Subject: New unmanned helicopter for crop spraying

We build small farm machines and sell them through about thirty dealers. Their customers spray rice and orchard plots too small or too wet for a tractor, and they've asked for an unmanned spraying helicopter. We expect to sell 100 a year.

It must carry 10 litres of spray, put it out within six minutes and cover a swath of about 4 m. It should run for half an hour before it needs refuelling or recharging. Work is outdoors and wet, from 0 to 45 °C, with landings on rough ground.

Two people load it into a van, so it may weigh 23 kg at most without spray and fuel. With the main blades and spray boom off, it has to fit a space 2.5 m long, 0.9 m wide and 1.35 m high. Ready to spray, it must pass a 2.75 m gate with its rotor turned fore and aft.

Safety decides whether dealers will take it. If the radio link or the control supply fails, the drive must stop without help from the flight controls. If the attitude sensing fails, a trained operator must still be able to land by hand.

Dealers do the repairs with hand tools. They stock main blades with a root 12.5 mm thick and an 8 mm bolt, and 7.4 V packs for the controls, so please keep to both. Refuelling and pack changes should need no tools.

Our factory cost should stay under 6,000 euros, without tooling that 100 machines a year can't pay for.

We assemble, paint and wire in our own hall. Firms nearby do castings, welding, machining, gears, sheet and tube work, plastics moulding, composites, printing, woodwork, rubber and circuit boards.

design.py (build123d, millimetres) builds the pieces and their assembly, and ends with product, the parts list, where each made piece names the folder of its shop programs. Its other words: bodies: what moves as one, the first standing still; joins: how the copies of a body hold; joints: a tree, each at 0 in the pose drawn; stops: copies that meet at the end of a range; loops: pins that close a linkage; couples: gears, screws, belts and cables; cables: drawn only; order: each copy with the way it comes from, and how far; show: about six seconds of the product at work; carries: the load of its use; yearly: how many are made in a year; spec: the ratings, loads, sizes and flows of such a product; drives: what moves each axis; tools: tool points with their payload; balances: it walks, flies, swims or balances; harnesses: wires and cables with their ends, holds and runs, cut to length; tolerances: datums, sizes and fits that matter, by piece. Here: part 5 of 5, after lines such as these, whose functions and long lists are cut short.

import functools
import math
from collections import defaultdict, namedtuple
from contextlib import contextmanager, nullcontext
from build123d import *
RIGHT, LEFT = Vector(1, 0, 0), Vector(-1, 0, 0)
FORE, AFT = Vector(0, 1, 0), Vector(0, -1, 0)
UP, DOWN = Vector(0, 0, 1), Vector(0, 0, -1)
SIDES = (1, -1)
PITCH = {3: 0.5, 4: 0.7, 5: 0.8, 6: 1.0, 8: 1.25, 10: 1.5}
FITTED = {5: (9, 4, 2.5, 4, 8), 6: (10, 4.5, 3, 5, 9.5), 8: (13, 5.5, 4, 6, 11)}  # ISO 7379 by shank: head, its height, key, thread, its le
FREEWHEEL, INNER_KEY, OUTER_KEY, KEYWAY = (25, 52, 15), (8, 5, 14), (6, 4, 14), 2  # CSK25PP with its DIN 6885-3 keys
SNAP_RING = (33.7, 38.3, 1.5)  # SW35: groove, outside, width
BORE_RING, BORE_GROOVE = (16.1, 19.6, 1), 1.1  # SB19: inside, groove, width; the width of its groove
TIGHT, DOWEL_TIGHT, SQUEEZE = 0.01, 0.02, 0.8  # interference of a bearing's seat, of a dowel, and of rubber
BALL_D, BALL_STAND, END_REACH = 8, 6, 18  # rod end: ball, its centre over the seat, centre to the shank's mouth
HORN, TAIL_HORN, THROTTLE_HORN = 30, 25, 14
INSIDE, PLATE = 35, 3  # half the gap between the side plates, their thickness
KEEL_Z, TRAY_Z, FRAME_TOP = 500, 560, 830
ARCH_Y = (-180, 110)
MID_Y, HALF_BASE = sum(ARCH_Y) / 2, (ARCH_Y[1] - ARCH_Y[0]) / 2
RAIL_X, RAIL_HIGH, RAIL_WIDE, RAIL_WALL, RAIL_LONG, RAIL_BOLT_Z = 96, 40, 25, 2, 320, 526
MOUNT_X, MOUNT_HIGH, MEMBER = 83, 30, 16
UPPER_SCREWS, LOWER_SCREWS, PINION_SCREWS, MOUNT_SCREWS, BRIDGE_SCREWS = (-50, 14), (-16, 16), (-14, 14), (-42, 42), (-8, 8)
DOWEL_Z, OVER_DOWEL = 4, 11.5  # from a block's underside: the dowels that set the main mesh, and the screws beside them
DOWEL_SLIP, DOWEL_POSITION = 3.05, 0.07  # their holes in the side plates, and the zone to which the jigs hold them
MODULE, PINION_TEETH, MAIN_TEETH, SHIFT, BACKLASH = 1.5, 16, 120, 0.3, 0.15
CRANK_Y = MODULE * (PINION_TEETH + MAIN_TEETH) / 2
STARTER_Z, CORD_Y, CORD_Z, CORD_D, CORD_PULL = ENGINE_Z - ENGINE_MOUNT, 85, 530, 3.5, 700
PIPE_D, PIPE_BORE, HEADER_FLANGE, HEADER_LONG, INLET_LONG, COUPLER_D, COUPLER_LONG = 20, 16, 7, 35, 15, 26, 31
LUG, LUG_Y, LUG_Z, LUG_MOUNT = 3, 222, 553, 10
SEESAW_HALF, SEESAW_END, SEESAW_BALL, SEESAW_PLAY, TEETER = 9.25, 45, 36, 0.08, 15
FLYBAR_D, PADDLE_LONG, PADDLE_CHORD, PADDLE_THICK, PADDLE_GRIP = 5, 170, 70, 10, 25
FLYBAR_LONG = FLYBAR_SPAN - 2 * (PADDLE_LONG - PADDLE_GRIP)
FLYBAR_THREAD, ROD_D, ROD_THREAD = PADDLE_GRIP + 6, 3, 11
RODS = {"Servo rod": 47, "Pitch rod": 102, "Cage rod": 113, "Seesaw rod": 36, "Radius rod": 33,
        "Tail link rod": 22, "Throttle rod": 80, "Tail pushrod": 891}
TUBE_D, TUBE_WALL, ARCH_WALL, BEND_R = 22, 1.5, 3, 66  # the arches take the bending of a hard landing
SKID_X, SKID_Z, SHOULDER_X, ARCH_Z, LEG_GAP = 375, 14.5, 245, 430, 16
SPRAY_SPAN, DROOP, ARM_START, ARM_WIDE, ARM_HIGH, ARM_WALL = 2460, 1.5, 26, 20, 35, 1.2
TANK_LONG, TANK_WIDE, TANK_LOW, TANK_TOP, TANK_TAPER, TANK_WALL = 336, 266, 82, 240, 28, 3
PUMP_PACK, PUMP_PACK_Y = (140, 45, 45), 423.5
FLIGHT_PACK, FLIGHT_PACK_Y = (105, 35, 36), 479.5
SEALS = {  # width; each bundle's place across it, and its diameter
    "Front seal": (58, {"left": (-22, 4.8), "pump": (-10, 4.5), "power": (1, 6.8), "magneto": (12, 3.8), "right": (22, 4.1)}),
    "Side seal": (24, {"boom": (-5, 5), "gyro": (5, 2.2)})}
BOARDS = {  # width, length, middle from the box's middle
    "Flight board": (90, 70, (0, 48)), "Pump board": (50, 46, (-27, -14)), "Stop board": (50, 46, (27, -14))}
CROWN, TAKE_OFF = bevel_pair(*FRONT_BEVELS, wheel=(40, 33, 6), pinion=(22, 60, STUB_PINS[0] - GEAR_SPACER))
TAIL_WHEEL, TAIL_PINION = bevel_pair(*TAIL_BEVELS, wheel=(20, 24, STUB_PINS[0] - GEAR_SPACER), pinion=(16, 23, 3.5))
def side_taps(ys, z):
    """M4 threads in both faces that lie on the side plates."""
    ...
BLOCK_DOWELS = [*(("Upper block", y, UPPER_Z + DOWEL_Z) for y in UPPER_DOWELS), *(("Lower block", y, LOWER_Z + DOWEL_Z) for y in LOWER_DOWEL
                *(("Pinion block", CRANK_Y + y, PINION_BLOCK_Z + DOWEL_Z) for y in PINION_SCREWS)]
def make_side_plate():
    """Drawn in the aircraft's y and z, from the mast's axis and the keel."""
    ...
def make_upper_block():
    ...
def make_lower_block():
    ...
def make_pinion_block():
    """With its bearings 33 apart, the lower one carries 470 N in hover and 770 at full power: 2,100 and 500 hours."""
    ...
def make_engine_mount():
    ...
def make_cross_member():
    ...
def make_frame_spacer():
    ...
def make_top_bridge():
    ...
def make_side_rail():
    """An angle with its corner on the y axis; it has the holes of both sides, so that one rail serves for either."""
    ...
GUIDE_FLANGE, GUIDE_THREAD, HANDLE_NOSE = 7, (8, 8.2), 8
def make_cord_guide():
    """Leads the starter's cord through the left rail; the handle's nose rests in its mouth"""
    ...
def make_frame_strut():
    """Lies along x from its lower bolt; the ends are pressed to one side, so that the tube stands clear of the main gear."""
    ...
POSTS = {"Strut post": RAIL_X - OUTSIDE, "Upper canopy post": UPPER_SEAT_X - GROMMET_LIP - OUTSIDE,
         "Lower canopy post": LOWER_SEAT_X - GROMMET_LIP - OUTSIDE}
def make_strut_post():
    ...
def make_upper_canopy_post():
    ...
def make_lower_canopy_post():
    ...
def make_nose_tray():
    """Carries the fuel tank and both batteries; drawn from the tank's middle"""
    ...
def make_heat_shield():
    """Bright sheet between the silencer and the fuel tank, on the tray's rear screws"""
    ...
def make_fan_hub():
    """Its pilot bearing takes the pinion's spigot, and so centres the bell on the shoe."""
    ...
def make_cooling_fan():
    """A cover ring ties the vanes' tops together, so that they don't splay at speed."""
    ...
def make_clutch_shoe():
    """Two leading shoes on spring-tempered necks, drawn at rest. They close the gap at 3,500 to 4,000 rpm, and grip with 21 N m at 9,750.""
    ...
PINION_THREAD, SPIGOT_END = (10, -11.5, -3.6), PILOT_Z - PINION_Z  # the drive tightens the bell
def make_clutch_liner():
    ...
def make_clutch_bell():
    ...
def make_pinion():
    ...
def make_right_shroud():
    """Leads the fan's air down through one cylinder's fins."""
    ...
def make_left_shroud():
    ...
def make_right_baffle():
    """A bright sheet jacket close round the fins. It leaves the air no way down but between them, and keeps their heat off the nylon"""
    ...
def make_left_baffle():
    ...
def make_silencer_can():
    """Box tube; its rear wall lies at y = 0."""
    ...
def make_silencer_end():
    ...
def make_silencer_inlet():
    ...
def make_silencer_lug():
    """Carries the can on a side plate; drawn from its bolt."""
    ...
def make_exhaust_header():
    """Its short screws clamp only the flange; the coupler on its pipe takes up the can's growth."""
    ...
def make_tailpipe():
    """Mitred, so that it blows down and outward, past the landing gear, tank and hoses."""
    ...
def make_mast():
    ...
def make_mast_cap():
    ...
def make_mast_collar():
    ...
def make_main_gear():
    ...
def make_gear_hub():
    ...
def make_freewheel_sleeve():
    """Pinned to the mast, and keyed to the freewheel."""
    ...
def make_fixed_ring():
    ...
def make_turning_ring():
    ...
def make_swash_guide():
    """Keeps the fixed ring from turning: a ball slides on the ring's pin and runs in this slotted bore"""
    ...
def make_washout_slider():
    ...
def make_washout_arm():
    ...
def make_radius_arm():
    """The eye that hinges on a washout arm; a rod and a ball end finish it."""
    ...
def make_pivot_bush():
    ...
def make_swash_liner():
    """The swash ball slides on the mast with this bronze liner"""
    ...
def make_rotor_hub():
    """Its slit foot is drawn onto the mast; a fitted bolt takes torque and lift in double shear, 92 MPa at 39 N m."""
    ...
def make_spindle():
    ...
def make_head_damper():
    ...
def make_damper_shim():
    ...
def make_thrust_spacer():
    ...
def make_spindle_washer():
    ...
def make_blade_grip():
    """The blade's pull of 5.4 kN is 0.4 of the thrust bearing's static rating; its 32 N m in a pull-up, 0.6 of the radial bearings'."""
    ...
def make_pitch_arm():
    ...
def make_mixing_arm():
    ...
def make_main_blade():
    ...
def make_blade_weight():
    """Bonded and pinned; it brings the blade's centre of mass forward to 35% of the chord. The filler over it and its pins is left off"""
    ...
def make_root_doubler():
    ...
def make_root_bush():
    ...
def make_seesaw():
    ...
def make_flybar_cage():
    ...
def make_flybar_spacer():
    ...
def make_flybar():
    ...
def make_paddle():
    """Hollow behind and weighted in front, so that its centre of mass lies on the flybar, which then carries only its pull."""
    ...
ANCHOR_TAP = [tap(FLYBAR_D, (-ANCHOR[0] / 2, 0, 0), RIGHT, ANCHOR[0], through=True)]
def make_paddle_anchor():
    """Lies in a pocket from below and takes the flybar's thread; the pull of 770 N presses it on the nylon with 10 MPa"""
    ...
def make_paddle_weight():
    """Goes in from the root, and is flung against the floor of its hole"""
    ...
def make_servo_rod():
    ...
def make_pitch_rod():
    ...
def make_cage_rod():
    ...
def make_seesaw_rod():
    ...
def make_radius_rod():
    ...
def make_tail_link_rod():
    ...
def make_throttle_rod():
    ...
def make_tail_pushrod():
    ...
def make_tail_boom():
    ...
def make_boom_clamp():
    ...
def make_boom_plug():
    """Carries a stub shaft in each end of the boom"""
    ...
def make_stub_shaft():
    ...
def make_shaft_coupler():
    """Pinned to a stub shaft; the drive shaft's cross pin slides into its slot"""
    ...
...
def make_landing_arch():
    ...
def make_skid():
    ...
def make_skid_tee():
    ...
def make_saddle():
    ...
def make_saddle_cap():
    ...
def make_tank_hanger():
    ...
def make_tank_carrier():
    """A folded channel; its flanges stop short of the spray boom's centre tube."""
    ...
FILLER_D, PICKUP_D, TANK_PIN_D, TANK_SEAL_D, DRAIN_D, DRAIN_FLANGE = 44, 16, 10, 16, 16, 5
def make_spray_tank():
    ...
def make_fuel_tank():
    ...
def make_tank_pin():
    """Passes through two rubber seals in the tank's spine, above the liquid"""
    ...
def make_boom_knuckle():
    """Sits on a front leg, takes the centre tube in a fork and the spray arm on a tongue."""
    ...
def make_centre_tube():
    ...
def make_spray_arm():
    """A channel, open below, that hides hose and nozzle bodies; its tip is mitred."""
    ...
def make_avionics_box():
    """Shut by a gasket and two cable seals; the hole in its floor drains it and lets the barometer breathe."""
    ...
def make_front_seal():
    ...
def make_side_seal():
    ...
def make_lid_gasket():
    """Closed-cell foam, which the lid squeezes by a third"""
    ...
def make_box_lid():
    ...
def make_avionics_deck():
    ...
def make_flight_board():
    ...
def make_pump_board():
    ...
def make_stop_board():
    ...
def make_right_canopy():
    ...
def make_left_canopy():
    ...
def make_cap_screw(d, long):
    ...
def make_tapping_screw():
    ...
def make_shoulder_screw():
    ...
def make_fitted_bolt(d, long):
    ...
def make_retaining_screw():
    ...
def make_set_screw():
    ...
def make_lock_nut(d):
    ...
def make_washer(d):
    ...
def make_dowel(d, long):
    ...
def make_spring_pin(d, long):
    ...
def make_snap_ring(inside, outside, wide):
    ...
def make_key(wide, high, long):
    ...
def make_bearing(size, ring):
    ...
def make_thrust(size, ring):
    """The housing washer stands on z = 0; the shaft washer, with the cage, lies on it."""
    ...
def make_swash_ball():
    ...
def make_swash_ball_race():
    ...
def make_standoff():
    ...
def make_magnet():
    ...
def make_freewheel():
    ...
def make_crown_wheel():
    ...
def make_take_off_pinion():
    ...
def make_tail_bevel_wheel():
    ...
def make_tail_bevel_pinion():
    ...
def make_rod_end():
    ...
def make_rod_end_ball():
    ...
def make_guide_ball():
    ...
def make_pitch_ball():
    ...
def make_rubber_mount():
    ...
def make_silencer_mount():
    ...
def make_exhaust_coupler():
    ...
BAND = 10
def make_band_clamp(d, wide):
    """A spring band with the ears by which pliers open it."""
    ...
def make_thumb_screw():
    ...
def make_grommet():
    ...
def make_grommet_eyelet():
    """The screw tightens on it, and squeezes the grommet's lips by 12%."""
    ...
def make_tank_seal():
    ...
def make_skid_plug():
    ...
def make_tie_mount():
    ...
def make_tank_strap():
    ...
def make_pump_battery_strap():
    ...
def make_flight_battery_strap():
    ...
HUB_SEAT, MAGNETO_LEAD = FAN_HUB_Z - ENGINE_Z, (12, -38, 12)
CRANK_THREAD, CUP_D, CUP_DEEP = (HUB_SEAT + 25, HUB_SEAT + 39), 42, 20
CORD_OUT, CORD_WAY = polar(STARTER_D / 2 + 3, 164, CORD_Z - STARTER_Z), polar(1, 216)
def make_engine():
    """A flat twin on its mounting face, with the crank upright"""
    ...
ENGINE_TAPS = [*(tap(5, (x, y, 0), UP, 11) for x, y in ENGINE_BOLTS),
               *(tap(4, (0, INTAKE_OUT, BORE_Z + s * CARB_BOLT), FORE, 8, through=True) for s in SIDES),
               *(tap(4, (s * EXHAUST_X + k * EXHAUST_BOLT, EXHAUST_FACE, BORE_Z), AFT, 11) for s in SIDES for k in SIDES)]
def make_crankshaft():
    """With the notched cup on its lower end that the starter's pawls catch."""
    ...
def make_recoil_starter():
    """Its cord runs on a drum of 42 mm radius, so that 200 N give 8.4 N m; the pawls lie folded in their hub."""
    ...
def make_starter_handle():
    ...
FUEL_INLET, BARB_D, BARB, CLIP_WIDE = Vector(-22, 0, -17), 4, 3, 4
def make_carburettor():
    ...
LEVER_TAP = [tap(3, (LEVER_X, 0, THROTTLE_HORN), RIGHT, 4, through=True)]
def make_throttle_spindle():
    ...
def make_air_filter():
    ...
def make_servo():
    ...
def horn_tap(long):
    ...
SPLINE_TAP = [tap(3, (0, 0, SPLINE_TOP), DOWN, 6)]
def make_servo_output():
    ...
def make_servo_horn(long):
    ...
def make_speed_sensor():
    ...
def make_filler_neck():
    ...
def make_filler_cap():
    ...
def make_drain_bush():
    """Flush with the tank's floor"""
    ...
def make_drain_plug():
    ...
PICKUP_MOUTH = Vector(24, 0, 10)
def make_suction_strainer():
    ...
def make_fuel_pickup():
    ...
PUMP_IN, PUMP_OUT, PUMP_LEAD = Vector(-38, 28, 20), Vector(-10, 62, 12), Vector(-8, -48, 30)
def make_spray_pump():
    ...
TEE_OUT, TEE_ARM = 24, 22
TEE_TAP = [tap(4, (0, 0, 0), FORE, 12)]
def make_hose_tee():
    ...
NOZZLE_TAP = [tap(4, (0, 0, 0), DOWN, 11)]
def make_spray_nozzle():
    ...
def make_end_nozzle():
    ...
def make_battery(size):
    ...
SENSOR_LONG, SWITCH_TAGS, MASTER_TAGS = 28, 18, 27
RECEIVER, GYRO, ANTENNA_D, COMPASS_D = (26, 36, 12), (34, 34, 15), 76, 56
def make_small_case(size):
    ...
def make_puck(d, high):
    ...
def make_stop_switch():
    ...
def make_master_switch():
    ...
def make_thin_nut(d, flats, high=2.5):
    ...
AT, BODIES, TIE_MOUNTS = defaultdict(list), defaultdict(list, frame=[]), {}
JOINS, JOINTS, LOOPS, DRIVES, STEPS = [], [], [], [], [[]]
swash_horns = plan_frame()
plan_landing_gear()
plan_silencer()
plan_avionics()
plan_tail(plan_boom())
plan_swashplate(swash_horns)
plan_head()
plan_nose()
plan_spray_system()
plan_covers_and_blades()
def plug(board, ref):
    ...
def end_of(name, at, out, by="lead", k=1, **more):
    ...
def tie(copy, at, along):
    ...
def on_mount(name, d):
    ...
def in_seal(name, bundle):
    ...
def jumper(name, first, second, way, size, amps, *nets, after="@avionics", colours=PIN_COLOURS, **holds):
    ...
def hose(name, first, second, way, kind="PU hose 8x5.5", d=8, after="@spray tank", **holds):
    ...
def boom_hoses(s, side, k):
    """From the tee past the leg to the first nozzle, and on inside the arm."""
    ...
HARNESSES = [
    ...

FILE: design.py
    jumper("Pump lead", plug("Pump", "J2"), end_of("Spray pump", PUMP_LEAD, AFT),
           [130, "seal", 130, (-6, -108, 636), "low", 160, (-4, -150, 470), "arch", 150, (-66, -160, 390)], "AWG18", 3, "PUMP+", "PUMP-", after="@carrier",
           colours=("red", "black"), seal=in_seal("Front seal", "pump"), low=on_mount("pump low", 4.7),
           arch=tie("Landing arch-1", (-34, ARCH_Y[0] + TUBE_D / 2 + 2.5, ARCH_Z), RIGHT)),
    jumper("Magneto lead", plug("Stop", "J4"), end_of("Engine", MAGNETO_LEAD, AFT),
           [135, "seal", 170, (17, -106, 636), (27, -92, 566), "plate", 115, (16, 25, 566)], "AWG20", 0.5, "ENGINE", "MAGNETO",
           seal=in_seal("Front seal", "magneto"), plate=on_mount("right low", 3.9)),
    jumper("Receiver lead", plug("Flight", "J11"), end_of("Receiver", (0, 10, RECEIVER[2]), UP), [125, (-8, -262, 642)], "AWG26", 0.05, "GND", "+5V", "RC"),
    jumper("Pump command lead", plug("Flight", "J12"), plug("Pump", "J3"), [75, (-5, -244, 628)], "AWG26", 0.01, "GND", "PUMP"),
    jumper("Stop supply lead", plug("Flight", "J13"), plug("Stop", "J1"), [85, (14, -245, 640)], "AWG24", 0.1, "GND", "FUSED"),
    jumper("Stop switch lead", plug("Stop", "J2"), end_of("Stop switch", (0, 0, -SWITCH_TAGS), DOWN, "solder", row=RIGHT, pitch=4.7),
           [85, (16, -296, 640)], "AWG26", 0.1, "FUSED", "ARMED"),
    jumper("Stop receiver lead", plug("Stop", "J3"), end_of("Stop receiver", (0, 10, RECEIVER[2]), UP), [50], "AWG26", 0.02, "GND", "VSW", "RUN"),
    hose("Fuel line", end_of("Fuel pickup", PICKUP_MOUTH, RIGHT, "fitting"), end_of("Carburettor", FUEL_INLET, LEFT, "fitting"),
         [175, (-92, 268, 702), (-58, 205, 701), "front", 101, "rear", 175, (-54, 20, 680), (-60, 13, 625)], "NBR fuel hose", 6, "Tank strap-1",
         front=on_mount("fuel front", 6), rear=on_mount("fuel rear", 6)),
    hose("Suction hose", end_of("Suction strainer", PICKUP_MOUTH, RIGHT, "fitting"), end_of("Spray pump", PUMP_IN, LEFT, "fitting"), [155, (-84, -26, 286)]),
    hose("Delivery hose", end_of("Spray pump", PUMP_OUT, FORE, "fitting"), end_of("Hose tee", (0, TEE_OUT, TEE_ARM), UP, "fitting"), [200, (-20, 104, 320)]),
    *boom_hoses(1, "Right", 1), *boom_hoses(-1, "Left", 2)]


if __name__ == "__main__":
    assembly = Compound(children=[
        *[place * make_side_plate() for place in AT["Side plate"]],  # Side plate
        *[place * make_tie_mount() for place in AT["Tie mount"]],  # Tie mount
        *[place * make_servo() for place in AT["Throttle servo"]],  # Throttle servo
        *[place * make_servo_output() for place in AT["Throttle servo output"]],  # Throttle servo output
        *[place * make_cap_screw(3, 6) for place in AT["Screw M3x6, thread lock"]],  # Screw M3x6, thread lock
        *[place * make_servo_horn(THROTTLE_HORN) for place in AT["Servo horn 14 mm"]],  # Servo horn 14 mm
        *[place * make_servo() for place in AT["Swash servo"]],  # Swash servo
        *[place * make_servo_output() for place in AT["Swash servo output"]],  # Swash servo output
        *[place * make_servo_horn(HORN) for place in AT["Servo horn 30 mm"]],  # Servo horn 30 mm
        *[place * make_master_switch() for place in AT["Master switch"]],  # Master switch
        *[place * make_thin_nut(12, 15) for place in AT["Master switch nut"]],  # Master switch nut
        *[place * make_engine() for place in AT["Engine"]],  # Engine
        *[place * make_crankshaft() for place in AT["Crankshaft"]],  # Crankshaft
        *[place * make_engine_mount() for place in AT["Engine mount"]],  # Engine mount
        *[place * make_cap_screw(5, 16) for place in AT["Screw M5x16, thread lock"]],  # Screw M5x16, thread lock
        *[place * make_recoil_starter() for place in AT["Recoil starter"]],  # Recoil starter
        *[place * make_cap_screw(4, 12) for place in AT["Screw M4x12, thread lock"]],  # Screw M4x12, thread lock
        *[place * make_carburettor() for place in AT["Carburettor"]],  # Carburettor
        *[place * make_throttle_spindle() for place in AT["Throttle spindle"]],  # Throttle spindle
        *[place * make_air_filter() for place in AT["Air filter"]],  # Air filter
        *[place * make_fan_hub() for place in AT["Fan hub"]],  # Fan hub
        *[place * make_washer(8) for place in AT["Washer M8"]],  # Washer M8
        *[place * make_lock_nut(8) for place in AT["Lock nut M8"]],  # Lock nut M8
        *[place * make_bearing("608", "outer") for place in AT["Bearing 608 outer ring"]],  # Bearing 608 outer ring
        *[place * make_bearing("608", "inner") for place in AT["Bearing 608 inner ring"]],  # Bearing 608 inner ring
        *[place * make_cooling_fan() for place in AT["Cooling fan"]],  # Cooling fan
        *[place * make_cap_screw(3, 8) for place in AT["Screw M3x8, thread lock"]],  # Screw M3x8, thread lock
        *[place * make_clutch_shoe() for place in AT["Clutch shoe"]],  # Clutch shoe
        *[place * make_cap_screw(4, 20) for place in AT["Screw M4x20, thread lock"]],  # Screw M4x20, thread lock
        *[place * make_pinion_block() for place in AT["Pinion block"]],  # Pinion block
        *[place * make_bearing("6001", "outer") for place in AT["Bearing 6001 outer ring"]],  # Bearing 6001 outer ring
        *[place * make_bearing("6001", "inner") for place in AT["Bearing 6001 inner ring"]],  # Bearing 6001 inner ring
        *[place * make_bearing("6900", "outer") for place in AT["Bearing 6900 outer ring"]],  # Bearing 6900 outer ring
        *[place * make_bearing("6900", "inner") for place in AT["Bearing 6900 inner ring"]],  # Bearing 6900 inner ring
        *[place * make_pinion() for place in AT["Pinion"]],  # Pinion
        *[place * make_washer(6) for place in AT["Washer M6"]],  # Washer M6
        *[place * make_cap_screw(6, 12) for place in AT["Screw M6x12, thread lock"]],  # Screw M6x12, thread lock
        *[place * make_clutch_bell() for place in AT["Clutch bell"]],  # Clutch bell
        *[place * make_clutch_liner() for place in AT["Clutch liner"]],  # Clutch liner
        *[place * make_speed_sensor() for place in AT["Speed sensor"]],  # Speed sensor
        *[place * make_mast() for place in AT["Mast"]],  # Mast
        *[place * make_crown_wheel() for place in AT["Crown wheel"]],  # Crown wheel
        *[place * make_spring_pin(4, 40) for place in AT["Spring pin 4x40"]],  # Spring pin 4x40
        *[place * make_freewheel_sleeve() for place in AT["Freewheel sleeve"]],  # Freewheel sleeve
        *[place * make_key(*INNER_KEY) for place in AT["Inner key"]],  # Inner key
        *[place * make_freewheel() for place in AT["Freewheel"]],  # Freewheel
        *[place * make_key(*OUTER_KEY) for place in AT["Outer key"]],  # Outer key
        *[place * make_gear_hub() for place in AT["Gear hub"]],  # Gear hub
        *[place * make_main_gear() for place in AT["Main gear"]],  # Main gear
        *[place * make_magnet() for place in AT["Magnet"]],  # Magnet
        *[place * make_spring_pin(5, 30) for place in AT["Spring pin 5x30"]],  # Spring pin 5x30
        *[place * make_lower_block() for place in AT["Lower block"]],  # Lower block
        *[place * make_bearing("6002", "outer") for place in AT["Bearing 6002 outer ring"]],  # Bearing 6002 outer ring
        *[place * make_bearing("6002", "inner") for place in AT["Bearing 6002 inner ring"]],  # Bearing 6002 inner ring
        *[place * make_upper_block() for place in AT["Upper block"]],  # Upper block
        *[place * make_thrust("51102", "housing") for place in AT["Thrust bearing 51102 housing washer"]],  # Thrust bearing 51102 housing washer
        *[place * make_thrust("51102", "shaft") for place in AT["Thrust bearing 51102 shaft washer"]],  # Thrust bearing 51102 shaft washer
        *[place * make_mast_cap() for place in AT["Mast cap"]],  # Mast cap
        *[place * make_cap_screw(6, 16) for place in AT["Screw M6x16, thread lock"]],  # Screw M6x16, thread lock
        *[place * make_mast_collar() for place in AT["Mast collar"]],  # Mast collar
        *[place * make_set_screw() for place in AT["Set screw, thread lock"]],  # Set screw, thread lock
        *[place * make_throttle_rod() for place in AT["Throttle rod"]],  # Throttle rod
        *[place * make_rod_end() for place in AT["Rod end"]],  # Rod end
        *[place * make_rod_end_ball() for place in AT["Rod end ball"]],  # Rod end ball
        *[place * make_cap_screw(3, 16) for place in AT["Screw M3x16, thread lock"]],  # Screw M3x16, thread lock
        *[place * make_cross_member() for place in AT["Cross member"]],  # Cross member
        *[place * make_boom_clamp() for place in AT["Boom clamp"]],  # Boom clamp
        *[place * make_top_bridge() for place in AT["Top bridge"]],  # Top bridge
        *[place * make_frame_spacer() for place in AT["Frame spacer"]],  # Frame spacer
        *[place * make_dowel(3, 10) for place in AT["Dowel 3x10"]],  # Dowel 3x10
        *[place * make_right_shroud() for place in AT["Right shroud"]],  # Right shroud
        *[place * make_right_baffle() for place in AT["Right baffle"]],  # Right baffle
        *[place * make_left_shroud() for place in AT["Left shroud"]],  # Left shroud
        *[place * make_left_baffle() for place in AT["Left baffle"]],  # Left baffle
        *[place * make_upper_canopy_post() for place in AT["Upper canopy post"]],  # Upper canopy post
        *[place * make_lower_canopy_post() for place in AT["Lower canopy post"]],  # Lower canopy post
        *[place * make_strut_post() for place in AT["Strut post"]],  # Strut post
        *[place * make_lock_nut(4) for place in AT["Lock nut M4"]],  # Lock nut M4
        *[place * make_landing_arch() for place in AT["Landing arch"]],  # Landing arch
        *[place * make_saddle() for place in AT["Saddle"]],  # Saddle
        *[place * make_saddle_cap() for place in AT["Saddle cap"]],  # Saddle cap
        *[place * make_cap_screw(4, 16) for place in AT["Screw M4x16, thread lock"]],  # Screw M4x16, thread lock
        *[place * make_rubber_mount() for place in AT["Rubber mount"]],  # Rubber mount
        *[place * make_boom_knuckle() for place in AT["Boom knuckle"]],  # Boom knuckle
        *[place * make_cap_screw(4, 35) for place in AT["Screw M4x35, thread lock"]],  # Screw M4x35, thread lock
        *[place * make_skid() for place in AT["Skid"]],  # Skid
        *[place * make_skid_tee() for place in AT["Skid tee"]],  # Skid tee
        *[place * make_skid_plug() for place in AT["Skid plug"]],  # Skid plug
        *[place * make_side_rail() for place in AT["Side rail"]],  # Side rail
        *[place * make_cap_screw(6, 25) for place in AT["Screw M6x25, thread lock"]],  # Screw M6x25, thread lock
        *[place * make_frame_strut() for place in AT["Frame strut"]],  # Frame strut
        *[place * make_cap_screw(4, 10) for place in AT["Screw M4x10, thread lock"]],  # Screw M4x10, thread lock
        *[place * make_cord_guide() for place in AT["Cord guide"]],  # Cord guide
        *[place * make_thin_nut(8, 13, 4) for place in AT["Guide nut, thread lock"]],  # Guide nut, thread lock
        *[place * make_starter_handle() for place in AT["Starter handle"]],  # Starter handle
        *[place * make_exhaust_header() for place in AT["Exhaust header"]],  # Exhaust header
        *[place * make_washer(4) for place in AT["Washer M4"]],  # Washer M4
        *[place * make_exhaust_coupler() for place in AT["Exhaust coupler"]],  # Exhaust coupler
        *[place * make_band_clamp(COUPLER_D, BAND) for place in AT["Coupler clamp"]],  # Coupler clamp
        *[place * make_silencer_can() for place in AT["Silencer can"]],  # Silencer can
        *[place * make_silencer_end() for place in AT["Silencer end"]],  # Silencer end
        *[place * make_silencer_inlet() for place in AT["Silencer inlet"]],  # Silencer inlet
        *[place * make_silencer_lug() for place in AT["Silencer lug"]],  # Silencer lug
        *[place * make_tailpipe() for place in AT["Tailpipe"]],  # Tailpipe
        *[place * make_silencer_mount() for place in AT["Silencer mount"]],  # Silencer mount
        *[place * make_thin_nut(4, 7, 4) for place in AT["Mount nut, all metal"]],  # Mount nut, all metal
        *[place * make_cap_screw(4, 8) for place in AT["Screw M4x8, thread lock"]],  # Screw M4x8, thread lock
        *[place * make_avionics_box() for place in AT["Avionics box"]],  # Avionics box
        *[place * make_avionics_deck() for place in AT["Avionics deck"]],  # Avionics deck
        *[place * make_standoff() for place in AT["Standoff"]],  # Standoff
        *[place * make_grommet() for place in AT["Grommet"]],  # Grommet
        *[place * make_flight_board() for place in AT["Flight board"]],  # Flight board
        *[place * make_pump_board() for place in AT["Pump board"]],  # Pump board
        *[place * make_stop_board() for place in AT["Stop board"]],  # Stop board
        *[place * make_small_case(RECEIVER) for place in AT["Receiver"]],  # Receiver
        *[place * make_small_case(RECEIVER) for place in AT["Stop receiver"]],  # Stop receiver
        *[place * make_grommet_eyelet() for place in AT["Grommet eyelet"]],  # Grommet eyelet
        *[place * make_tapping_screw() for place in AT["Tapping screw"]],  # Tapping screw
        *[place * make_front_seal() for place in AT["Front seal"]],  # Front seal
        *[place * make_side_seal() for place in AT["Side seal"]],  # Side seal
        *[place * make_stop_switch() for place in AT["Stop switch"]],  # Stop switch
        *[place * make_thin_nut(6, 9) for place in AT["Switch nut"]],  # Switch nut
        *[place * make_tail_boom() for place in AT["Tail boom"]],  # Tail boom
        *[place * make_sensor_mount() for place in AT["Sensor mount"]],  # Sensor mount
        *[place * make_boom_clip() for place in AT["Boom clip"]],  # Boom clip
        *[place * make_brace_clamp() for place in AT["Brace clamp"]],  # Brace clamp
        *[place * make_cap_screw(3, 12) for place in AT["Screw M3x12, thread lock"]],  # Screw M3x12, thread lock
        *[place * make_lock_nut(3) for place in AT["Lock nut M3"]],  # Lock nut M3
        *[place * make_drive_shaft() for place in AT["Drive shaft"]],  # Drive shaft
        *[place * make_bearing_holder() for place in AT["Bearing holder"]],  # Bearing holder
        *[place * make_bearing("688", "outer") for place in AT["Bearing 688 outer ring"]],  # Bearing 688 outer ring
        *[place * make_bearing("688", "inner") for place in AT["Bearing 688 inner ring"]],  # Bearing 688 inner ring
        *[place * make_spring_pin(3, 16) for place in AT["Spring pin 3x16"]],  # Spring pin 3x16
        *[place * make_boom_plug() for place in AT["Boom plug"]],  # Boom plug
        *[place * make_stub_shaft() for place in AT["Stub shaft"]],  # Stub shaft
        *[place * make_gear_spacer() for place in AT["Gear spacer"]],  # Gear spacer
        *[place * make_take_off_pinion() for place in AT["Take-off pinion"]],  # Take-off pinion
        *[place * make_shaft_coupler() for place in AT["Shaft coupler"]],  # Shaft coupler
        *[place * make_spring_pin(3, 20) for place in AT["Spring pin 3x20"]],  # Spring pin 3x20
        *[place * make_tail_bevel_wheel() for place in AT["Tail bevel wheel"]],  # Tail bevel wheel
        *[place * make_cap_screw(3, 20) for place in AT["Screw M3x20, thread lock"]],  # Screw M3x20, thread lock
        *[place * make_cap_screw(4, 85) for place in AT["Screw M4x85, thread lock"]],  # Screw M4x85, thread lock
        *[place * make_tail_case() for place in AT["Tail case"]],  # Tail case
        *[place * make_crank_bracket() for place in AT["Crank bracket"]],  # Crank bracket
        *[place * make_tail_shaft() for place in AT["Tail shaft"]],  # Tail shaft
        *[place * make_tail_bevel_pinion() for place in AT["Tail bevel pinion"]],  # Tail bevel pinion
        *[place * make_pinion_shim() for place in AT["Pinion shim"]],  # Pinion shim
        *[place * make_tail_spacer() for place in AT["Tail spacer"]],  # Tail spacer
        *[place * make_tail_plate() for place in AT["Tail plate"]],  # Tail plate
        *[place * make_pitch_ring() for place in AT["Pitch ring"]],  # Pitch ring
        *[place * make_bearing("6800", "outer") for place in AT["Bearing 6800 outer ring"]],  # Bearing 6800 outer ring
        *[place * make_bearing("6800", "inner") for place in AT["Bearing 6800 inner ring"]],  # Bearing 6800 inner ring
        *[place * make_snap_ring(*BORE_RING) for place in AT["Pitch snap ring"]],  # Pitch snap ring
        *[place * make_pitch_sleeve() for place in AT["Pitch sleeve"]],  # Pitch sleeve
        *[place * make_pitch_yoke() for place in AT["Pitch yoke"]],  # Pitch yoke
        *[place * make_pitch_ball() for place in AT["Pitch ball"]],  # Pitch ball
        *[place * make_tail_hub() for place in AT["Tail hub"]],  # Tail hub
        *[place * make_tail_grip() for place in AT["Tail grip"]],  # Tail grip
        *[place * make_bearing("686", "outer") for place in AT["Bearing 686 outer ring"]],  # Bearing 686 outer ring
        *[place * make_bearing("686", "inner") for place in AT["Bearing 686 inner ring"]],  # Bearing 686 inner ring
        *[place * make_tail_thrust_spacer() for place in AT["Tail thrust spacer"]],  # Tail thrust spacer
        *[place * make_thrust("F6-14", "housing") for place in AT["Thrust bearing F6-14 housing washer"]],  # Thrust bearing F6-14 housing washer
        *[place * make_thrust("F6-14", "shaft") for place in AT["Thrust bearing F6-14 shaft washer"]],  # Thrust bearing F6-14 shaft washer
        *[place * make_tail_blade() for place in AT["Tail blade"]],  # Tail blade
        *[place * make_tail_root_bush() for place in AT["Tail root bush"]],  # Tail root bush
        *[place * make_tail_doubler() for place in AT["Tail doubler"]],  # Tail doubler
        *[place * make_fitted_bolt(5, 20) for place in AT["Fitted bolt 5x20"]],  # Fitted bolt 5x20
        *[place * make_radius_arm() for place in AT["Radius arm"]],  # Radius arm
        *[place * make_pivot_bush() for place in AT["Pivot bush"]],  # Pivot bush
        *[place * make_tail_link_rod() for place in AT["Tail link rod"]],  # Tail link rod
        *[place * make_shoulder_screw() for place in AT["Shoulder screw"]],  # Shoulder screw
        *[place * make_bellcrank() for place in AT["Bellcrank"]],  # Bellcrank
        *[place * make_servo_cradle() for place in AT["Servo cradle"]],  # Servo cradle
        *[place * make_servo() for place in AT["Tail servo"]],  # Tail servo
        *[place * make_servo_output() for place in AT["Tail servo output"]],  # Tail servo output
        *[place * make_servo_horn(TAIL_HORN) for place in AT["Servo horn 25 mm"]],  # Servo horn 25 mm
        *[place * make_antenna_hood() for place in AT["Antenna hood"]],  # Antenna hood
        *[place * make_tail_pushrod() for place in AT["Tail pushrod"]],  # Tail pushrod
        *[place * make_puck(ANTENNA_D, 18) for place in AT["Satellite antenna"]],  # Satellite antenna
        *[place * make_small_case(GYRO) for place in AT["Tail gyro"]],  # Tail gyro
        *[place * make_puck(COMPASS_D, 14) for place in AT["Compass"]],  # Compass
        *[place * make_tail_fin() for place in AT["Tail fin"]],  # Tail fin
        *[place * make_boom_brace() for place in AT["Boom brace"]],  # Boom brace
        *[place * make_brace_end() for place in AT["Brace end"]],  # Brace end
        *[place * make_swash_guide() for place in AT["Swash guide"]],  # Swash guide
        *[place * make_fixed_ring() for place in AT["Fixed ring"]],  # Fixed ring
        *[place * make_dowel(4, 45) for place in AT["Dowel 4x45"]],  # Dowel 4x45
        *[place * make_guide_ball() for place in AT["Guide ball"]],  # Guide ball
        *[place * make_bearing("6807", "outer") for place in AT["Bearing 6807 outer ring"]],  # Bearing 6807 outer ring
        *[place * make_bearing("6807", "inner") for place in AT["Bearing 6807 inner ring"]],  # Bearing 6807 inner ring
        *[place * make_washer(3) for place in AT["Washer M3"]],  # Washer M3
        *[place * make_retaining_screw() for place in AT["Retaining screw, thread lock"]],  # Retaining screw, thread lock
        *[place * make_turning_ring() for place in AT["Turning ring"]],  # Turning ring
        *[place * make_snap_ring(*SNAP_RING) for place in AT["Snap ring"]],  # Snap ring
        *[place * make_swash_ball() for place in AT["Swash ball"]],  # Swash ball
        *[place * make_swash_ball_race() for place in AT["Swash ball race"]],  # Swash ball race
        *[place * make_swash_liner() for place in AT["Swash liner"]],  # Swash liner
        *[place * make_servo_rod() for place in AT["Servo rod"]],  # Servo rod
        *[place * make_washout_slider() for place in AT["Washout slider"]],  # Washout slider
        *[place * make_washout_arm() for place in AT["Washout arm"]],  # Washout arm
        *[place * make_radius_rod() for place in AT["Radius rod"]],  # Radius rod
        *[place * make_rotor_hub() for place in AT["Rotor hub"]],  # Rotor hub
        *[place * make_dowel(3, 40) for place in AT["Dowel 3x40"]],  # Dowel 3x40
        *[place * make_spindle() for place in AT["Spindle"]],  # Spindle
        *[place * make_head_damper() for place in AT["Head damper"]],  # Head damper
        *[place * make_damper_shim() for place in AT["Damper shim"]],  # Damper shim
        *[place * make_blade_grip() for place in AT["Blade grip"]],  # Blade grip
        *[place * make_thrust_spacer() for place in AT["Thrust spacer"]],  # Thrust spacer
        *[place * make_thrust("51100", "housing") for place in AT["Thrust bearing 51100 housing washer"]],  # Thrust bearing 51100 housing washer
        *[place * make_thrust("51100", "shaft") for place in AT["Thrust bearing 51100 shaft washer"]],  # Thrust bearing 51100 shaft washer
        *[place * make_spindle_washer() for place in AT["Spindle washer"]],  # Spindle washer
        *[place * make_pitch_arm() for place in AT["Pitch arm"]],  # Pitch arm
        *[place * make_mixing_arm() for place in AT["Mixing arm"]],  # Mixing arm
        *[place * make_seesaw() for place in AT["Seesaw"]],  # Seesaw
        *[place * make_bearing("685", "outer") for place in AT["Bearing 685 outer ring"]],  # Bearing 685 outer ring
        *[place * make_bearing("685", "inner") for place in AT["Bearing 685 inner ring"]],  # Bearing 685 inner ring
        *[place * make_fitted_bolt(6, 30) for place in AT["Fitted bolt 6x30"]],  # Fitted bolt 6x30
        *[place * make_washer(5) for place in AT["Washer M5"]],  # Washer M5
        *[place * make_lock_nut(5) for place in AT["Lock nut M5"]],  # Lock nut M5
        *[place * make_cap_screw(3, 25) for place in AT["Screw M3x25, thread lock"]],  # Screw M3x25, thread lock
        *[place * make_seesaw_rod() for place in AT["Seesaw rod"]],  # Seesaw rod
        *[place * make_pitch_rod() for place in AT["Pitch rod"]],  # Pitch rod
        *[place * make_flybar_cage() for place in AT["Flybar cage"]],  # Flybar cage
        *[place * make_flybar_spacer() for place in AT["Flybar spacer"]],  # Flybar spacer
        *[place * make_flybar() for place in AT["Flybar"]],  # Flybar
        *[place * make_thin_nut(5, 8) for place in AT["Paddle nut"]],  # Paddle nut
        *[place * make_paddle() for place in AT["Paddle"]],  # Paddle
        *[place * make_paddle_anchor() for place in AT["Paddle anchor"]],  # Paddle anchor
        *[place * make_paddle_weight() for place in AT["Paddle weight"]],  # Paddle weight
        *[place * make_cage_rod() for place in AT["Cage rod"]],  # Cage rod
        *[place * make_nose_tray() for place in AT["Nose tray"]],  # Nose tray

        *[place * make_heat_shield() for place in AT["Heat shield"]],  # Heat shield
        *[place * make_fuel_tank() for place in AT["Fuel tank"]],  # Fuel tank
        *[place * make_filler_neck() for place in AT["Filler neck"]],  # Filler neck
        *[place * make_fuel_pickup() for place in AT["Fuel pickup"]],  # Fuel pickup
        *[place * make_filler_cap() for place in AT["Filler cap"]],  # Filler cap
        *[place * make_battery(PUMP_PACK) for place in AT["Pump battery"]],  # Pump battery
        *[place * make_battery(FLIGHT_PACK) for place in AT["Flight battery"]],  # Flight battery
        *[place * make_tank_strap() for place in AT["Tank strap"]],  # Tank strap
        *[place * make_pump_battery_strap() for place in AT["Pump battery strap"]],  # Pump battery strap
        *[place * make_flight_battery_strap() for place in AT["Flight battery strap"]],  # Flight battery strap
        *[place * make_band_clamp(BARB_D, CLIP_WIDE) for place in AT["Fuel hose clip"]],  # Fuel hose clip
        *[place * make_tank_hanger() for place in AT["Tank hanger"]],  # Tank hanger
        *[place * make_tank_carrier() for place in AT["Tank carrier"]],  # Tank carrier
        *[place * make_spray_pump() for place in AT["Spray pump"]],  # Spray pump
        *[place * make_cap_screw(6, 120) for place in AT["Screw M6x120, thread lock"]],  # Screw M6x120, thread lock
        *[place * make_centre_tube() for place in AT["Centre tube"]],  # Centre tube
        *[place * make_hose_tee() for place in AT["Hose tee"]],  # Hose tee
        *[place * make_spray_arm() for place in AT["Spray arm"]],  # Spray arm
        *[place * make_spray_nozzle() for place in AT["Spray nozzle"]],  # Spray nozzle
        *[place * make_end_nozzle() for place in AT["End nozzle"]],  # End nozzle
        *[place * make_cap_screw(4, 25) for place in AT["Screw M4x25, thread lock"]],  # Screw M4x25, thread lock
        *[place * make_spray_tank() for place in AT["Spray tank"]],  # Spray tank
        *[place * make_suction_strainer() for place in AT["Suction strainer"]],  # Suction strainer
        *[place * make_drain_bush() for place in AT["Drain bush"]],  # Drain bush
        *[place * make_drain_plug() for place in AT["Drain plug"]],  # Drain plug
        *[place * make_tank_seal() for place in AT["Tank seal"]],  # Tank seal
        *[place * make_tank_pin() for place in AT["Tank pin"]],  # Tank pin
        *[place * make_box_lid() for place in AT["Box lid"]],  # Box lid
        *[place * make_lid_gasket() for place in AT["Lid gasket"]],  # Lid gasket
        *[place * make_right_canopy() for place in AT["Right canopy"]],  # Right canopy
        *[place * make_left_canopy() for place in AT["Left canopy"]],  # Left canopy
        *[place * make_thumb_screw() for place in AT["Thumb screw"]],  # Thumb screw
        *[place * make_main_blade() for place in AT["Main blade"]],  # Main blade
        *[place * make_blade_weight() for place in AT["Blade weight"]],  # Blade weight
        *[place * make_dowel(3, 20) for place in AT["Dowel 3x20"]],  # Dowel 3x20
        *[place * make_root_bush() for place in AT["Root bush"]],  # Root bush
        *[place * make_root_doubler() for place in AT["Root doubler"]],  # Root doubler
        *[place * make_fitted_bolt(8, 30) for place in AT["Fitted bolt 8x30"]],  # Fitted bolt 8x30
        *[place * make_lock_nut(6) for place in AT["Lock nut M6"]],  # Lock nut M6
    ])


# ================================================================ product
def thread(male, d, start, end, pitch=None):
    return {"male": male, "d": d, "pitch": pitch or PITCH[d], "from": list(start), "to": list(end)}


def tapped(bores):
    return [thread(False, bore.d, bore.at, bore.at + bore.along * bore.depth) for bore in bores]


def made(material, finish, *names, **more):
    return {name: {"folder": name.lower().replace(" ", "_"), "material": material, "finish": finish, **more} for name in names}


def bought(what, material, finish, grams, **more):
    """grams: the mass of each piece of the unit."""
    return {name: {"bought": what, "material": material, "finish": finish, "grams": mass, **more} for name, mass in grams.items()}


STAINLESS = {"material": "stainless steel A2", "finish": "stainless steel"}


def standard(name):
    """The catalogue's screw, nut, washer, dowel or ball bearing; fasteners to M4 are stainless, larger ones plated high-tensile steel."""
    for start, norm in (("Screw ", "ISO4762"), ("Lock nut ", "ISO10511"), ("Washer ", "ISO7089"), ("Dowel ", "ISO2338"), ("Bearing ", "BEARING")):
        if name.startswith(start) and name != "Bearing holder":
            size = name[len(start):].replace(",", "").split()[0]
            grade = STAINLESS if size.startswith(("M3", "M4")) else {"finish": "zinc steel"} if size.startswith("M") else {}
            return {"bought": f"{norm} {size}", **grade}


def servo_pieces(kind, what):
    return {**bought(what, "PA6", "black plastic", {f"{kind} servo": 60}),
            **bought(what, "steel", "steel", {f"{kind} servo output": 2}, threads=tapped(SPLINE_TAP))}


ENGINE = "two-stroke petrol flat twin engine 80 cm3, 5.5 kW at 9750 rpm, magneto ignition"
CARBURETTOR = "diaphragm carburettor, 16 mm bore"
ROD_END = "ball link rod end M3 with 8 mm ball"
BEVELS = "stock bevel gear pair, supplied bored and cross-drilled,"
SWASH_BALL = "spherical plain bearing GE17C, 17x30x14, PTFE lined"
SERVO_KINDS = {"Swash": "brushless servo 7.4 V 26 kg cm 0.18 s with potentiometer",
               "Tail": "brushless tail servo 7.4 V 11 kg cm 0.08 s with potentiometer",
               "Throttle": "servo 7.4 V 5 kg cm 0.2 s with potentiometer"}

PIECES = {
    **made("aluminium 6061-T6", "black paint", "Side plate", "Saddle", "Saddle cap", "Cross member", "Tail plate", "Boom clamp"),
    **made("aluminium 6061-T6", "black anodised aluminium", "Engine mount", "Lower block", "Pinion block", "Swash guide", "Exhaust header"),
    **made("aluminium 6061-T6", "anodised aluminium", "Upper block", "Top bridge", "Side rail", "Frame strut", "Fan hub", "Gear hub", "Mast collar",
           "Tail boom", "Boom plug", "Brace clamp", "Boom brace", "Brace end", "Tail case", *SPACER_LENGTHS, "Crank bracket",
           "Landing arch", "Skid", "Centre tube", "Spray arm", "Box lid", "Avionics deck"),
    **made("aluminium 7075-T6", "anodised aluminium", "Fixed ring", "Turning ring", "Washout slider", "Washout arm", "Rotor hub", "Blade grip",
           "Pitch arm", "Mixing arm", "Root doubler", "Seesaw", "Flybar cage", "Tail grip", "Pitch yoke", "Pitch ring", "Bellcrank", "Mast cap",
           "Shaft coupler", "Freewheel sleeve", "Drive shaft", "Tail doubler"),
    **made("aluminium 7075-T6", "anodised aluminium", "Radius arm", threads=[thread(False, 3, (17, 0, 0), (7.5, 0, 0))]),
    **made("aluminium 7075-T6", "anodised aluminium", "Clutch bell", threads=[thread(False, PINION_THREAD[0], (0, 0, 25.5), (0, 0, 17))]),
    **made("aluminium 7075-T6", "anodised aluminium", *POSTS, threads=[thread(True, 4, (0, 0, -2), (0, 0, -12))]),
    **made("aluminium 6061-T6", "black paint", "Frame spacer", threads=tapped(side_taps([0], 0))),
    **made("aluminium 6061-T6", "black paint", "Silencer can", "Silencer end", "Silencer inlet", "Silencer lug", "Tailpipe"),
    **made("aluminium 5052-H32", "#b01830 paint", "Tank carrier"),
    **made("aluminium 5052-H32", "aluminium", "Heat shield", "Right baffle", "Left baffle"),
    **made("brass C360", "white paint", "Blade weight"),
    **made("brass C360", "brass", "Paddle weight"),
    **made("brass C360", "brass", "Paddle anchor", threads=tapped(ANCHOR_TAP)),
    **made("brass C360", "brass", "Cord guide", threads=[thread(True, GUIDE_THREAD[0], (0, 0, GUIDE_THREAD[1] - 10), (0, 0, -10))]),
    **made("alloy steel 42CrMo4", "blackened steel", "Spindle", "Tail hub", "Spindle washer", "Clutch shoe", "Root bush", "Tail root bush",
           "Thrust spacer", "Tail thrust spacer"),
    **made("alloy steel 42CrMo4", "blackened steel", "Pinion", threads=[thread(True, PINION_THREAD[0], (0, 0, PINION_THREAD[2]), (0, 0, PINION_THREAD[1]))]),
    **made("alloy steel 42CrMo4", "blackened steel", "Flybar",
           threads=[thread(True, FLYBAR_D, (0, 0, z), (0, 0, z + FLYBAR_THREAD)) for z in (0, FLYBAR_LONG - FLYBAR_THREAD)]),
    **made("hardened shaft steel", "chrome", "Mast", "Stub shaft", "Tail shaft"),
    **made("stainless steel 303", "stainless steel", "Damper shim", "Flybar spacer"),
    **made("stainless steel 304", "stainless steel", "Tank pin"),
    **{name: made("stainless steel 304", "stainless steel", name, threads=[thread(True, ROD_D, (0, 0, z), (0, 0, z + ROD_THREAD)) for z in (0, long - ROD_THREAD)])[name]
       for name, long in RODS.items()},
    **made("phosphor bronze", "bronze", "Pivot bush", "Pitch sleeve", "Swash liner"),
    **made("PA6-GF30", "#e8e6dc plastic", "Main gear"),
    **made("acetal (POM)", "black plastic", "Tank hanger"),
    **made("phenolic laminate", "brown plastic", "Clutch liner"),
    **made("phenolic laminate", "#f0a800 paint", "Tail fin"),
    **made("maple", "#c9cfd0 paint", "Tail blade"),
    **made("maple", "white paint", "Main blade"),
    **made("ASA", "#d99a10 paint", "Right canopy", "Left canopy"),
    **made("HDPE", "white plastic", "Spray tank", "Fuel tank"),
    **made("rubber NBR", "black rubber", "Head damper", "Bearing holder", *SEALS),
    **made("foam", "black rubber", "Lid gasket"),
    **made("PA12", "black plastic", "Cooling fan", "Right shroud", "Left shroud", "Avionics box", "Nose tray"),
    **made("PA12", "#30363c plastic", "Paddle"),
    **made("PA12", "#c8d0d0 plastic", "Skid tee", "Boom knuckle", "Boom clip", "Sensor mount", "Servo cradle", "Antenna hood"),
    **made("FR4", "green", *BOARDS),

    **{name: standard(name) for name in AT if standard(name)},
    **{name: bought(f"coiled spring pin ISO 8748 {name.split()[-1]}", "stainless steel 420", "steel", {name: grams})[name]
       for name, grams in (("Spring pin 3x16", 0.7), ("Spring pin 3x20", 0.9), ("Spring pin 4x40", 2.9), ("Spring pin 5x30", 3.5))},
    **{f"Fitted bolt {d}x{long}": {"bought": f"shoulder screw ISO 7379 {d}x{long}, M{FITTED[d][3]}, class 12.9, zinc flake coated",
                                   "material": "alloy steel", "finish": "zinc steel", "grams": grams,
                                   "threads": [thread(True, FITTED[d][3], (0, 0, -long), (0, 0, -long - FITTED[d][4]))]} for d, long, grams in ((5, 20, 5.5), (6, 30, 10.5), (8, 30, 19))},
    "Guide nut, thread lock": {"bought": "ISO4035 M8", **STAINLESS},
    **bought("all-metal lock nut DIN 980 M4", "stainless steel A2", "stainless steel", {"Mount nut, all metal": 1}, threads=[thread(False, 4, (0, 0, 0), (0, 0, 4))]),
    **bought("knurled thumb screw M4x12, long collar, stainless stud with nylon patch", "PA6", "black plastic", {"Thumb screw": 4}, threads=[thread(True, 4, (0, 0, 0), (0, 0, -12))]),
    **bought("silicone rubber-metal mount 12x10, M4 stud and M4 socket, 250 C", "silicone", "#a03820 plastic", {"Silencer mount": 4},
             threads=[thread(True, 4, (0, 0, 0), (0, 0, -10)), thread(False, 4, (0, 0, LUG_MOUNT), (0, 0, LUG_MOUNT - 6.5))]),
    **bought("PTFE exhaust coupler 20x26, 260 C", "PTFE", "black plastic", {"Exhaust coupler": 15}),
    **bought("spring band clamp 26x10, DIN 3021", "spring steel", "zinc steel", {"Coupler clamp": 6}, flexible=True),
    **bought("spring band clip for 6 mm fuel hose", "spring steel", "zinc steel", {"Fuel hose clip": 0.5}, flexible=True),
    **bought("sealed toggle switch with locking lever, two poles, on-off, 28 V 20 A", "PA6", "black plastic", {"Master switch": 36}, threads=[thread(True, 12, (0, 0, 0), (0, 0, 11), 0.75)]),
    **bought("panel nut M12x0.75", "steel", "zinc steel", {"Master switch nut": 2}, threads=[thread(False, 12, (0, 0, 0), (0, 0, 2.5), 0.75)]),
    "Retaining screw, thread lock": {"bought": "ISO7380 M3x6", **STAINLESS},
    "Paddle nut": {"bought": "ISO4035 M5", **STAINLESS},
    "Set screw, thread lock": {"bought": "ISO4026 M4x5"},
    "Tapping screw": {"bought": "TAPPING 2.9x13"},
    "Standoff": {"bought": "STANDOFF M3x8"},
    "Magnet": {"bought": "MAGNET 6x3"},
    **bought("miniature toggle switch, on-off, 30 V 3 A", "PA6", "steel", {"Stop switch": 5}, threads=[thread(True, 6, (0, 0, -3), (0, 0, 5), 0.75)]),
    **bought("panel nut M6x0.75", "steel", "steel", {"Switch nut": 1}, threads=[thread(False, 6, (0, 0, 0), (0, 0, 2.5), 0.75)]),
    **bought("sealed thin-section ball bearing 6807-2RS, 35x47x7", "steel", "steel", {"Bearing 6807 outer ring": 17, "Bearing 6807 inner ring": 10}),
    **bought("thrust ball bearing 51102, 15x28x9", "steel", "steel", {"Thrust bearing 51102 housing washer": 8, "Thrust bearing 51102 shaft washer": 15}),
    **bought("thrust ball bearing 51100, 10x24x9", "steel", "steel", {"Thrust bearing 51100 housing washer": 7, "Thrust bearing 51100 shaft washer": 13}),
    **bought("thrust ball bearing F6-14M, 6x14x5", "steel", "steel", {"Thrust bearing F6-14 housing washer": 1.2, "Thrust bearing F6-14 shaft washer": 2.3}),
    **bought("snap ring SW35 for a 35 mm shaft", "spring steel", "blackened steel", {"Snap ring": 3}, flexible=True),
    **bought("snap ring SB19 for a 19 mm bore", "spring steel", "blackened steel", {"Pitch snap ring": 0.7}, flexible=True),
    **bought("parallel key DIN 6885-3 A 8x5x14", "steel", "steel", {"Inner key": 4}),
    **bought("parallel key DIN 6885-3 A 6x4x14", "steel", "steel", {"Outer key": 2.4}),
    **bought(SWASH_BALL, "steel", "steel", {"Swash ball": 21, "Swash ball race": 20}),
    **bought("sprag freewheel with ball bearing CSK25PP, 25x52x15, 85 N m", "steel", "steel", {"Freewheel": 140}),
    **bought(f"{BEVELS} 3:1, module 2: cast nylon wheel, 45 teeth", "PA6", "black plastic", {"Crown wheel": 62}),
    **bought(f"{BEVELS} 3:1, module 2: steel pinion, 15 teeth", "steel", "zinc steel", {"Take-off pinion": 76}),
    **bought(f"{BEVELS} 1.5:1, module 1: hardened wheel, 30 teeth", "steel", "blackened steel", {"Tail bevel wheel": 45}),
    **bought(f"{BEVELS} 1.5:1, module 1: hardened pinion, 20 teeth", "steel", "blackened steel", {"Tail bevel pinion": 15}),
    **bought("low-head shoulder screw 4x7, M3, with locking patch", "steel", "blackened steel", {"Shoulder screw": 2}, threads=[thread(True, 3, (0, 0, 0), (0, 0, -4.5))]),
    **bought(ROD_END, "PA6", "black plastic", {"Rod end": 0.6}, threads=[thread(False, 3, (END_REACH, 0, 0), (7.5, 0, 0))]),
    **bought(ROD_END, "steel", "steel", {"Rod end ball": 1.8}),
    **bought("link ball 8 mm, bored 4", "bronze", "bronze", {"Guide ball": 1.5}),
    **bought("link ball 8 mm, bored 3", "steel", "steel", {"Pitch ball": 1.8}),
    **bought("rubber-metal mount 25x30, M6 stud and M6 socket", "rubber", "black rubber", {"Rubber mount": 26},
             threads=[thread(True, 6, (0, 0, 0), (0, 0, -10)), thread(False, 6, (0, 0, MOUNT_HIGH), (0, 0, MOUNT_HIGH - 10))]),
    **bought("rubber damping grommet 4.8x8x1.5", "rubber", "black rubber", {"Grommet": 0.5}),
    **bought("flanged eyelet 4.2x5.6x5 for a damping grommet", "stainless steel", "steel", {"Grommet eyelet": 1}),
    **bought("tank seal grommet, FKM, 10 mm bore, for a 16 mm hole", "rubber FKM", "black rubber", {"Tank seal": 2}),
    **bought("self-adhesive cable tie mount 10x10", "PA6", "black plastic", {"Tie mount": 0.3}),
    **bought("ribbed plug for 22x1.5 tube", "LDPE", "black plastic", {"Skid plug": 3}),
    **bought("hook and loop strap 20x550", "fabric", "black fabric", {"Tank strap": 8}),
    **bought("hook and loop strap 20x250", "fabric", "black fabric", {"Pump battery strap": 4}),
    **bought("hook and loop strap 20x200", "fabric", "black fabric", {"Flight battery strap": 3}),
    **bought(ENGINE, "aluminium", "dark grey paint", {"Engine": 2850}, threads=tapped(ENGINE_TAPS)),
    **bought(ENGINE, "steel", "steel", {"Crankshaft": 165}, threads=[thread(True, 8, *((0, 0, z) for z in CRANK_THREAD))]),
    **bought("recoil starter 104 mm with cord and handle", "PA6", "black plastic", {"Recoil starter": 210, "Starter handle": 20}),
    **bought(CARBURETTOR, "aluminium", "aluminium", {"Carburettor": 90}),
    **bought(CARBURETTOR, "steel", "steel", {"Throttle spindle": 12}, threads=tapped(LEVER_TAP)),
    **bought("push-on air filter, 22 mm neck", "rubber", "#501820 plastic", {"Air filter": 25}),
    **{name: entry for kind, what in SERVO_KINDS.items() for name, entry in servo_pieces(kind, what).items()},
    **bought("servo horn, 25 teeth, 30 mm", "aluminium", "aluminium", {"Servo horn 30 mm": 4}, threads=tapped(horn_tap(HORN))),
    **bought("servo horn, 25 teeth, 25 mm", "aluminium", "aluminium", {"Servo horn 25 mm": 3}, threads=tapped(horn_tap(TAIL_HORN))),
    **bought("servo horn, 25 teeth, 14 mm", "aluminium", "aluminium", {"Servo horn 14 mm": 2}, threads=tapped(horn_tap(THROTTLE_HORN))),
    **bought("Hall speed sensor M5 with locking patch, 5 V, rotor encoder", "stainless steel", "steel", {"Speed sensor": 5}, threads=[thread(True, 5, (0, 0, SENSOR_LONG), (0, 0, 0))]),
    **bought("spin-weld filler neck, 48 mm thread", "HDPE", "white plastic", {"Filler neck": 13}, threads=[thread(True, 48, (0, 0, 3), (0, 0, 15), 3)]),
    **bought("vented tank cap with gasket, 48 mm thread", "HDPE", "#141c30 plastic", {"Filler cap": 18}, threads=[thread(False, 48, (0, 0, 4), (0, 0, 15), 3)]),
    **bought("spin-weld drain bush M16x1.5", "HDPE", "white plastic", {"Drain bush": 3}, threads=[thread(False, DRAIN_D, (0, 0, DRAIN_FLANGE), (0, 0, -TANK_WALL), 1.5)]),
    **bought("knurled drain plug M16x1.5 with FKM gasket", "PP", "white plastic", {"Drain plug": 4}, threads=[thread(True, DRAIN_D, (0, 0, 0), (0, 0, -7.5), 1.5)]),
    **bought("spin-weld suction fitting with 8 mm push-in port, dip tube and 50 mesh strainer", "HDPE", "white plastic", {"Suction strainer": 15}),
    **bought("spin-weld fuel fitting with weighted felt pickup", "HDPE", "white plastic", {"Fuel pickup": 22}),
    **bought("diaphragm pump 12 V 36 W, 2 L/min at 2.8 bar, bypass at 4 bar, FKM valves, 8 mm push-in ports, suppressed", "PP", "#d4d8d8 plastic", {"Spray pump": 380}),
    **bought("push-in tee for 8 mm tube, 10 bar, with M4 foot", "PP", "black plastic", {"Hose tee": 7}, threads=tapped(TEE_TAP)),
    **bought("110 degree fan nozzle 0.33 L/min with anti-drip valve, two 8 mm push-in ports", "PP", "#b8c4c4 plastic", {"Spray nozzle": 14}, threads=tapped(NOZZLE_TAP)),
    **bought("110 degree fan nozzle 0.33 L/min with anti-drip valve, one 8 mm push-in port", "PP", "#b8c4c4 plastic", {"End nozzle": 12}, threads=tapped(NOZZLE_TAP)),
    **bought("LiPo battery 11.1 V 8 Ah with protection and thermistor", "ABS", "dark blue plastic", {"Pump battery": 590}),
    **bought("LiPo battery 7.4 V 5 Ah with protection and thermistor", "ABS", "dark blue plastic", {"Flight battery": 270}),
    **bought("radio receiver 2.4 GHz 5 V, serial output", "ABS", "black plastic", {"Receiver": 14}),
    **bought("radio receiver 433 MHz 5 V, switch output", "ABS", "black plastic", {"Stop receiver": 14}),
    **bought("tail rate gyro 5 V", "ABS", "black plastic", {"Tail gyro": 20}),
    **bought("GNSS receiver with antenna 5 V", "ASA", "white plastic", {"Satellite antenna": 55}),
    **bought("compass module 5 V", "ASA", "white plastic", {"Compass": 20})}


def dowel_holes(d, middles):
    return {"general": "ISO 2768-mK", "features": [{"at": list(at), "d": d, "size": "H7", "position": DOWEL_POSITION} for at in middles]}


def flying(turns, throttle, front, left, right, tail):
    return {"move": {"rotor": -360 * turns, "throttle servo": -throttle, "front servo": -front, "left servo": -left, "right servo": right,
                     "tail servo": tail}, "seconds": 1.4, "steady": True}


product = {
    "name": "Unmanned crop spraying helicopter",
    "yearly": 100,
    "pieces": PIECES,
    "bodies": dict(BODIES),
    "joins": JOINS,
    "joints": JOINTS,
    "loops": LOOPS,
    "stops": [{"joint": "teeter", "at": s * TEETER, "between": ["Seesaw-1", "Rotor hub-1"]} for s in SIDES],
    "couples": [
        {"follows": "pinion", "drive": "rotor", "ratio": -MAIN_TEETH / PINION_TEETH, "between": ["Pinion-1", "Main gear-1"]},
        {"follows": "crank", "drive": "pinion", "ratio": 1, "friction": True, "between": ["Clutch shoe-1", "Clutch liner-1"]},
        {"follows": "take-off", "drive": "rotor", "ratio": CROWN.teeth / TAKE_OFF.teeth, "between": ["Take-off pinion-1", "Crown wheel-1"]},
        {"follows": "tail rotor", "drive": "tail input", "ratio": -TAIL_WHEEL.teeth / TAIL_PINION.teeth, "between": ["Tail bevel pinion-1", "Tail bevel wheel-1"]}],
    # 5.5 kW at 9750 rpm is 5.4 N m; through 7.5 to 1, less the mesh's loss, that is 39 N m at 1300 rpm, of which hovering takes 24
    "drives": [{"joint": "rotor", "by": ["Engine-1", "Crankshaft-1"], "rated": 34, "peak": 39, "speed": 7800}, *DRIVES],
    "tools": [{"on": "Spray tank-1", "at": [0, MID_Y, TANK_LOW + TANK_WALL], "payload_kg": 10}],  # 10 litres: five minutes of spraying
    "carries": [{"on": ["Spray tank-1"], "newtons": 100}],
    "balances": True,
    "harnesses": HARNESSES,
    "cables": [{"d": CORD_D, "finish": "black fabric", "through": [  # the starter's cord
        ["frame", CORD_OUT + (0, CRANK_Y, STARTER_Z), CORD_WAY],
        *([body, Vector(-RAIL_X - out, CORD_Y, CORD_Z), LEFT] for body, out in (("frame", -11), ("starter handle", GUIDE_FLANGE - 4)))]}],
    "order": STEPS[0],
    "tolerances": {"Side plate": dowel_holes(DOWEL_SLIP, [(y, z - KEEL_Z, PLATE / 2) for _, y, z in BLOCK_DOWELS]),
                   "Pinion block": dowel_holes(3 - DOWEL_TIGHT, [(s * (INSIDE - 3), y, DOWEL_Z) for s in SIDES for y in PINION_SCREWS])},
    "show": [flying(0.4, 35, -19, -19, -19, -12), flying(1.05, 35, 19, 19, 19, 20), flying(1.7, 25, -22, 24, 24, 7),
             flying(2.35, 25, 6, 24, -12, -20), flying(3, 0, 0, 0, 0, 0)],
    "spec": {
        "grams": 20900,
        "size": [SPRAY_SPAN, None, None], "volts": 7.4, "run_hours": 0.5,
        "flows": [{"of": "water", "bar": 2.8, "bore": 1, "in": list((AT["Suction strainer"][0] * Pos(0, 0, -100)).position),
                   "out": list((place * Pos(0, 0, -40)).position)} for place in AT["End nozzle"]],
        "loads": [{"joint": "rotor", "newton_metres": 39}],
        "use": "outdoor, wet", "celsius": [0, 45],
        "hot": {"Engine-1": 220, "Silencer can-1": 250}},  # the engine at its cylinder heads and exhaust bosses, at full power on a hot day
}
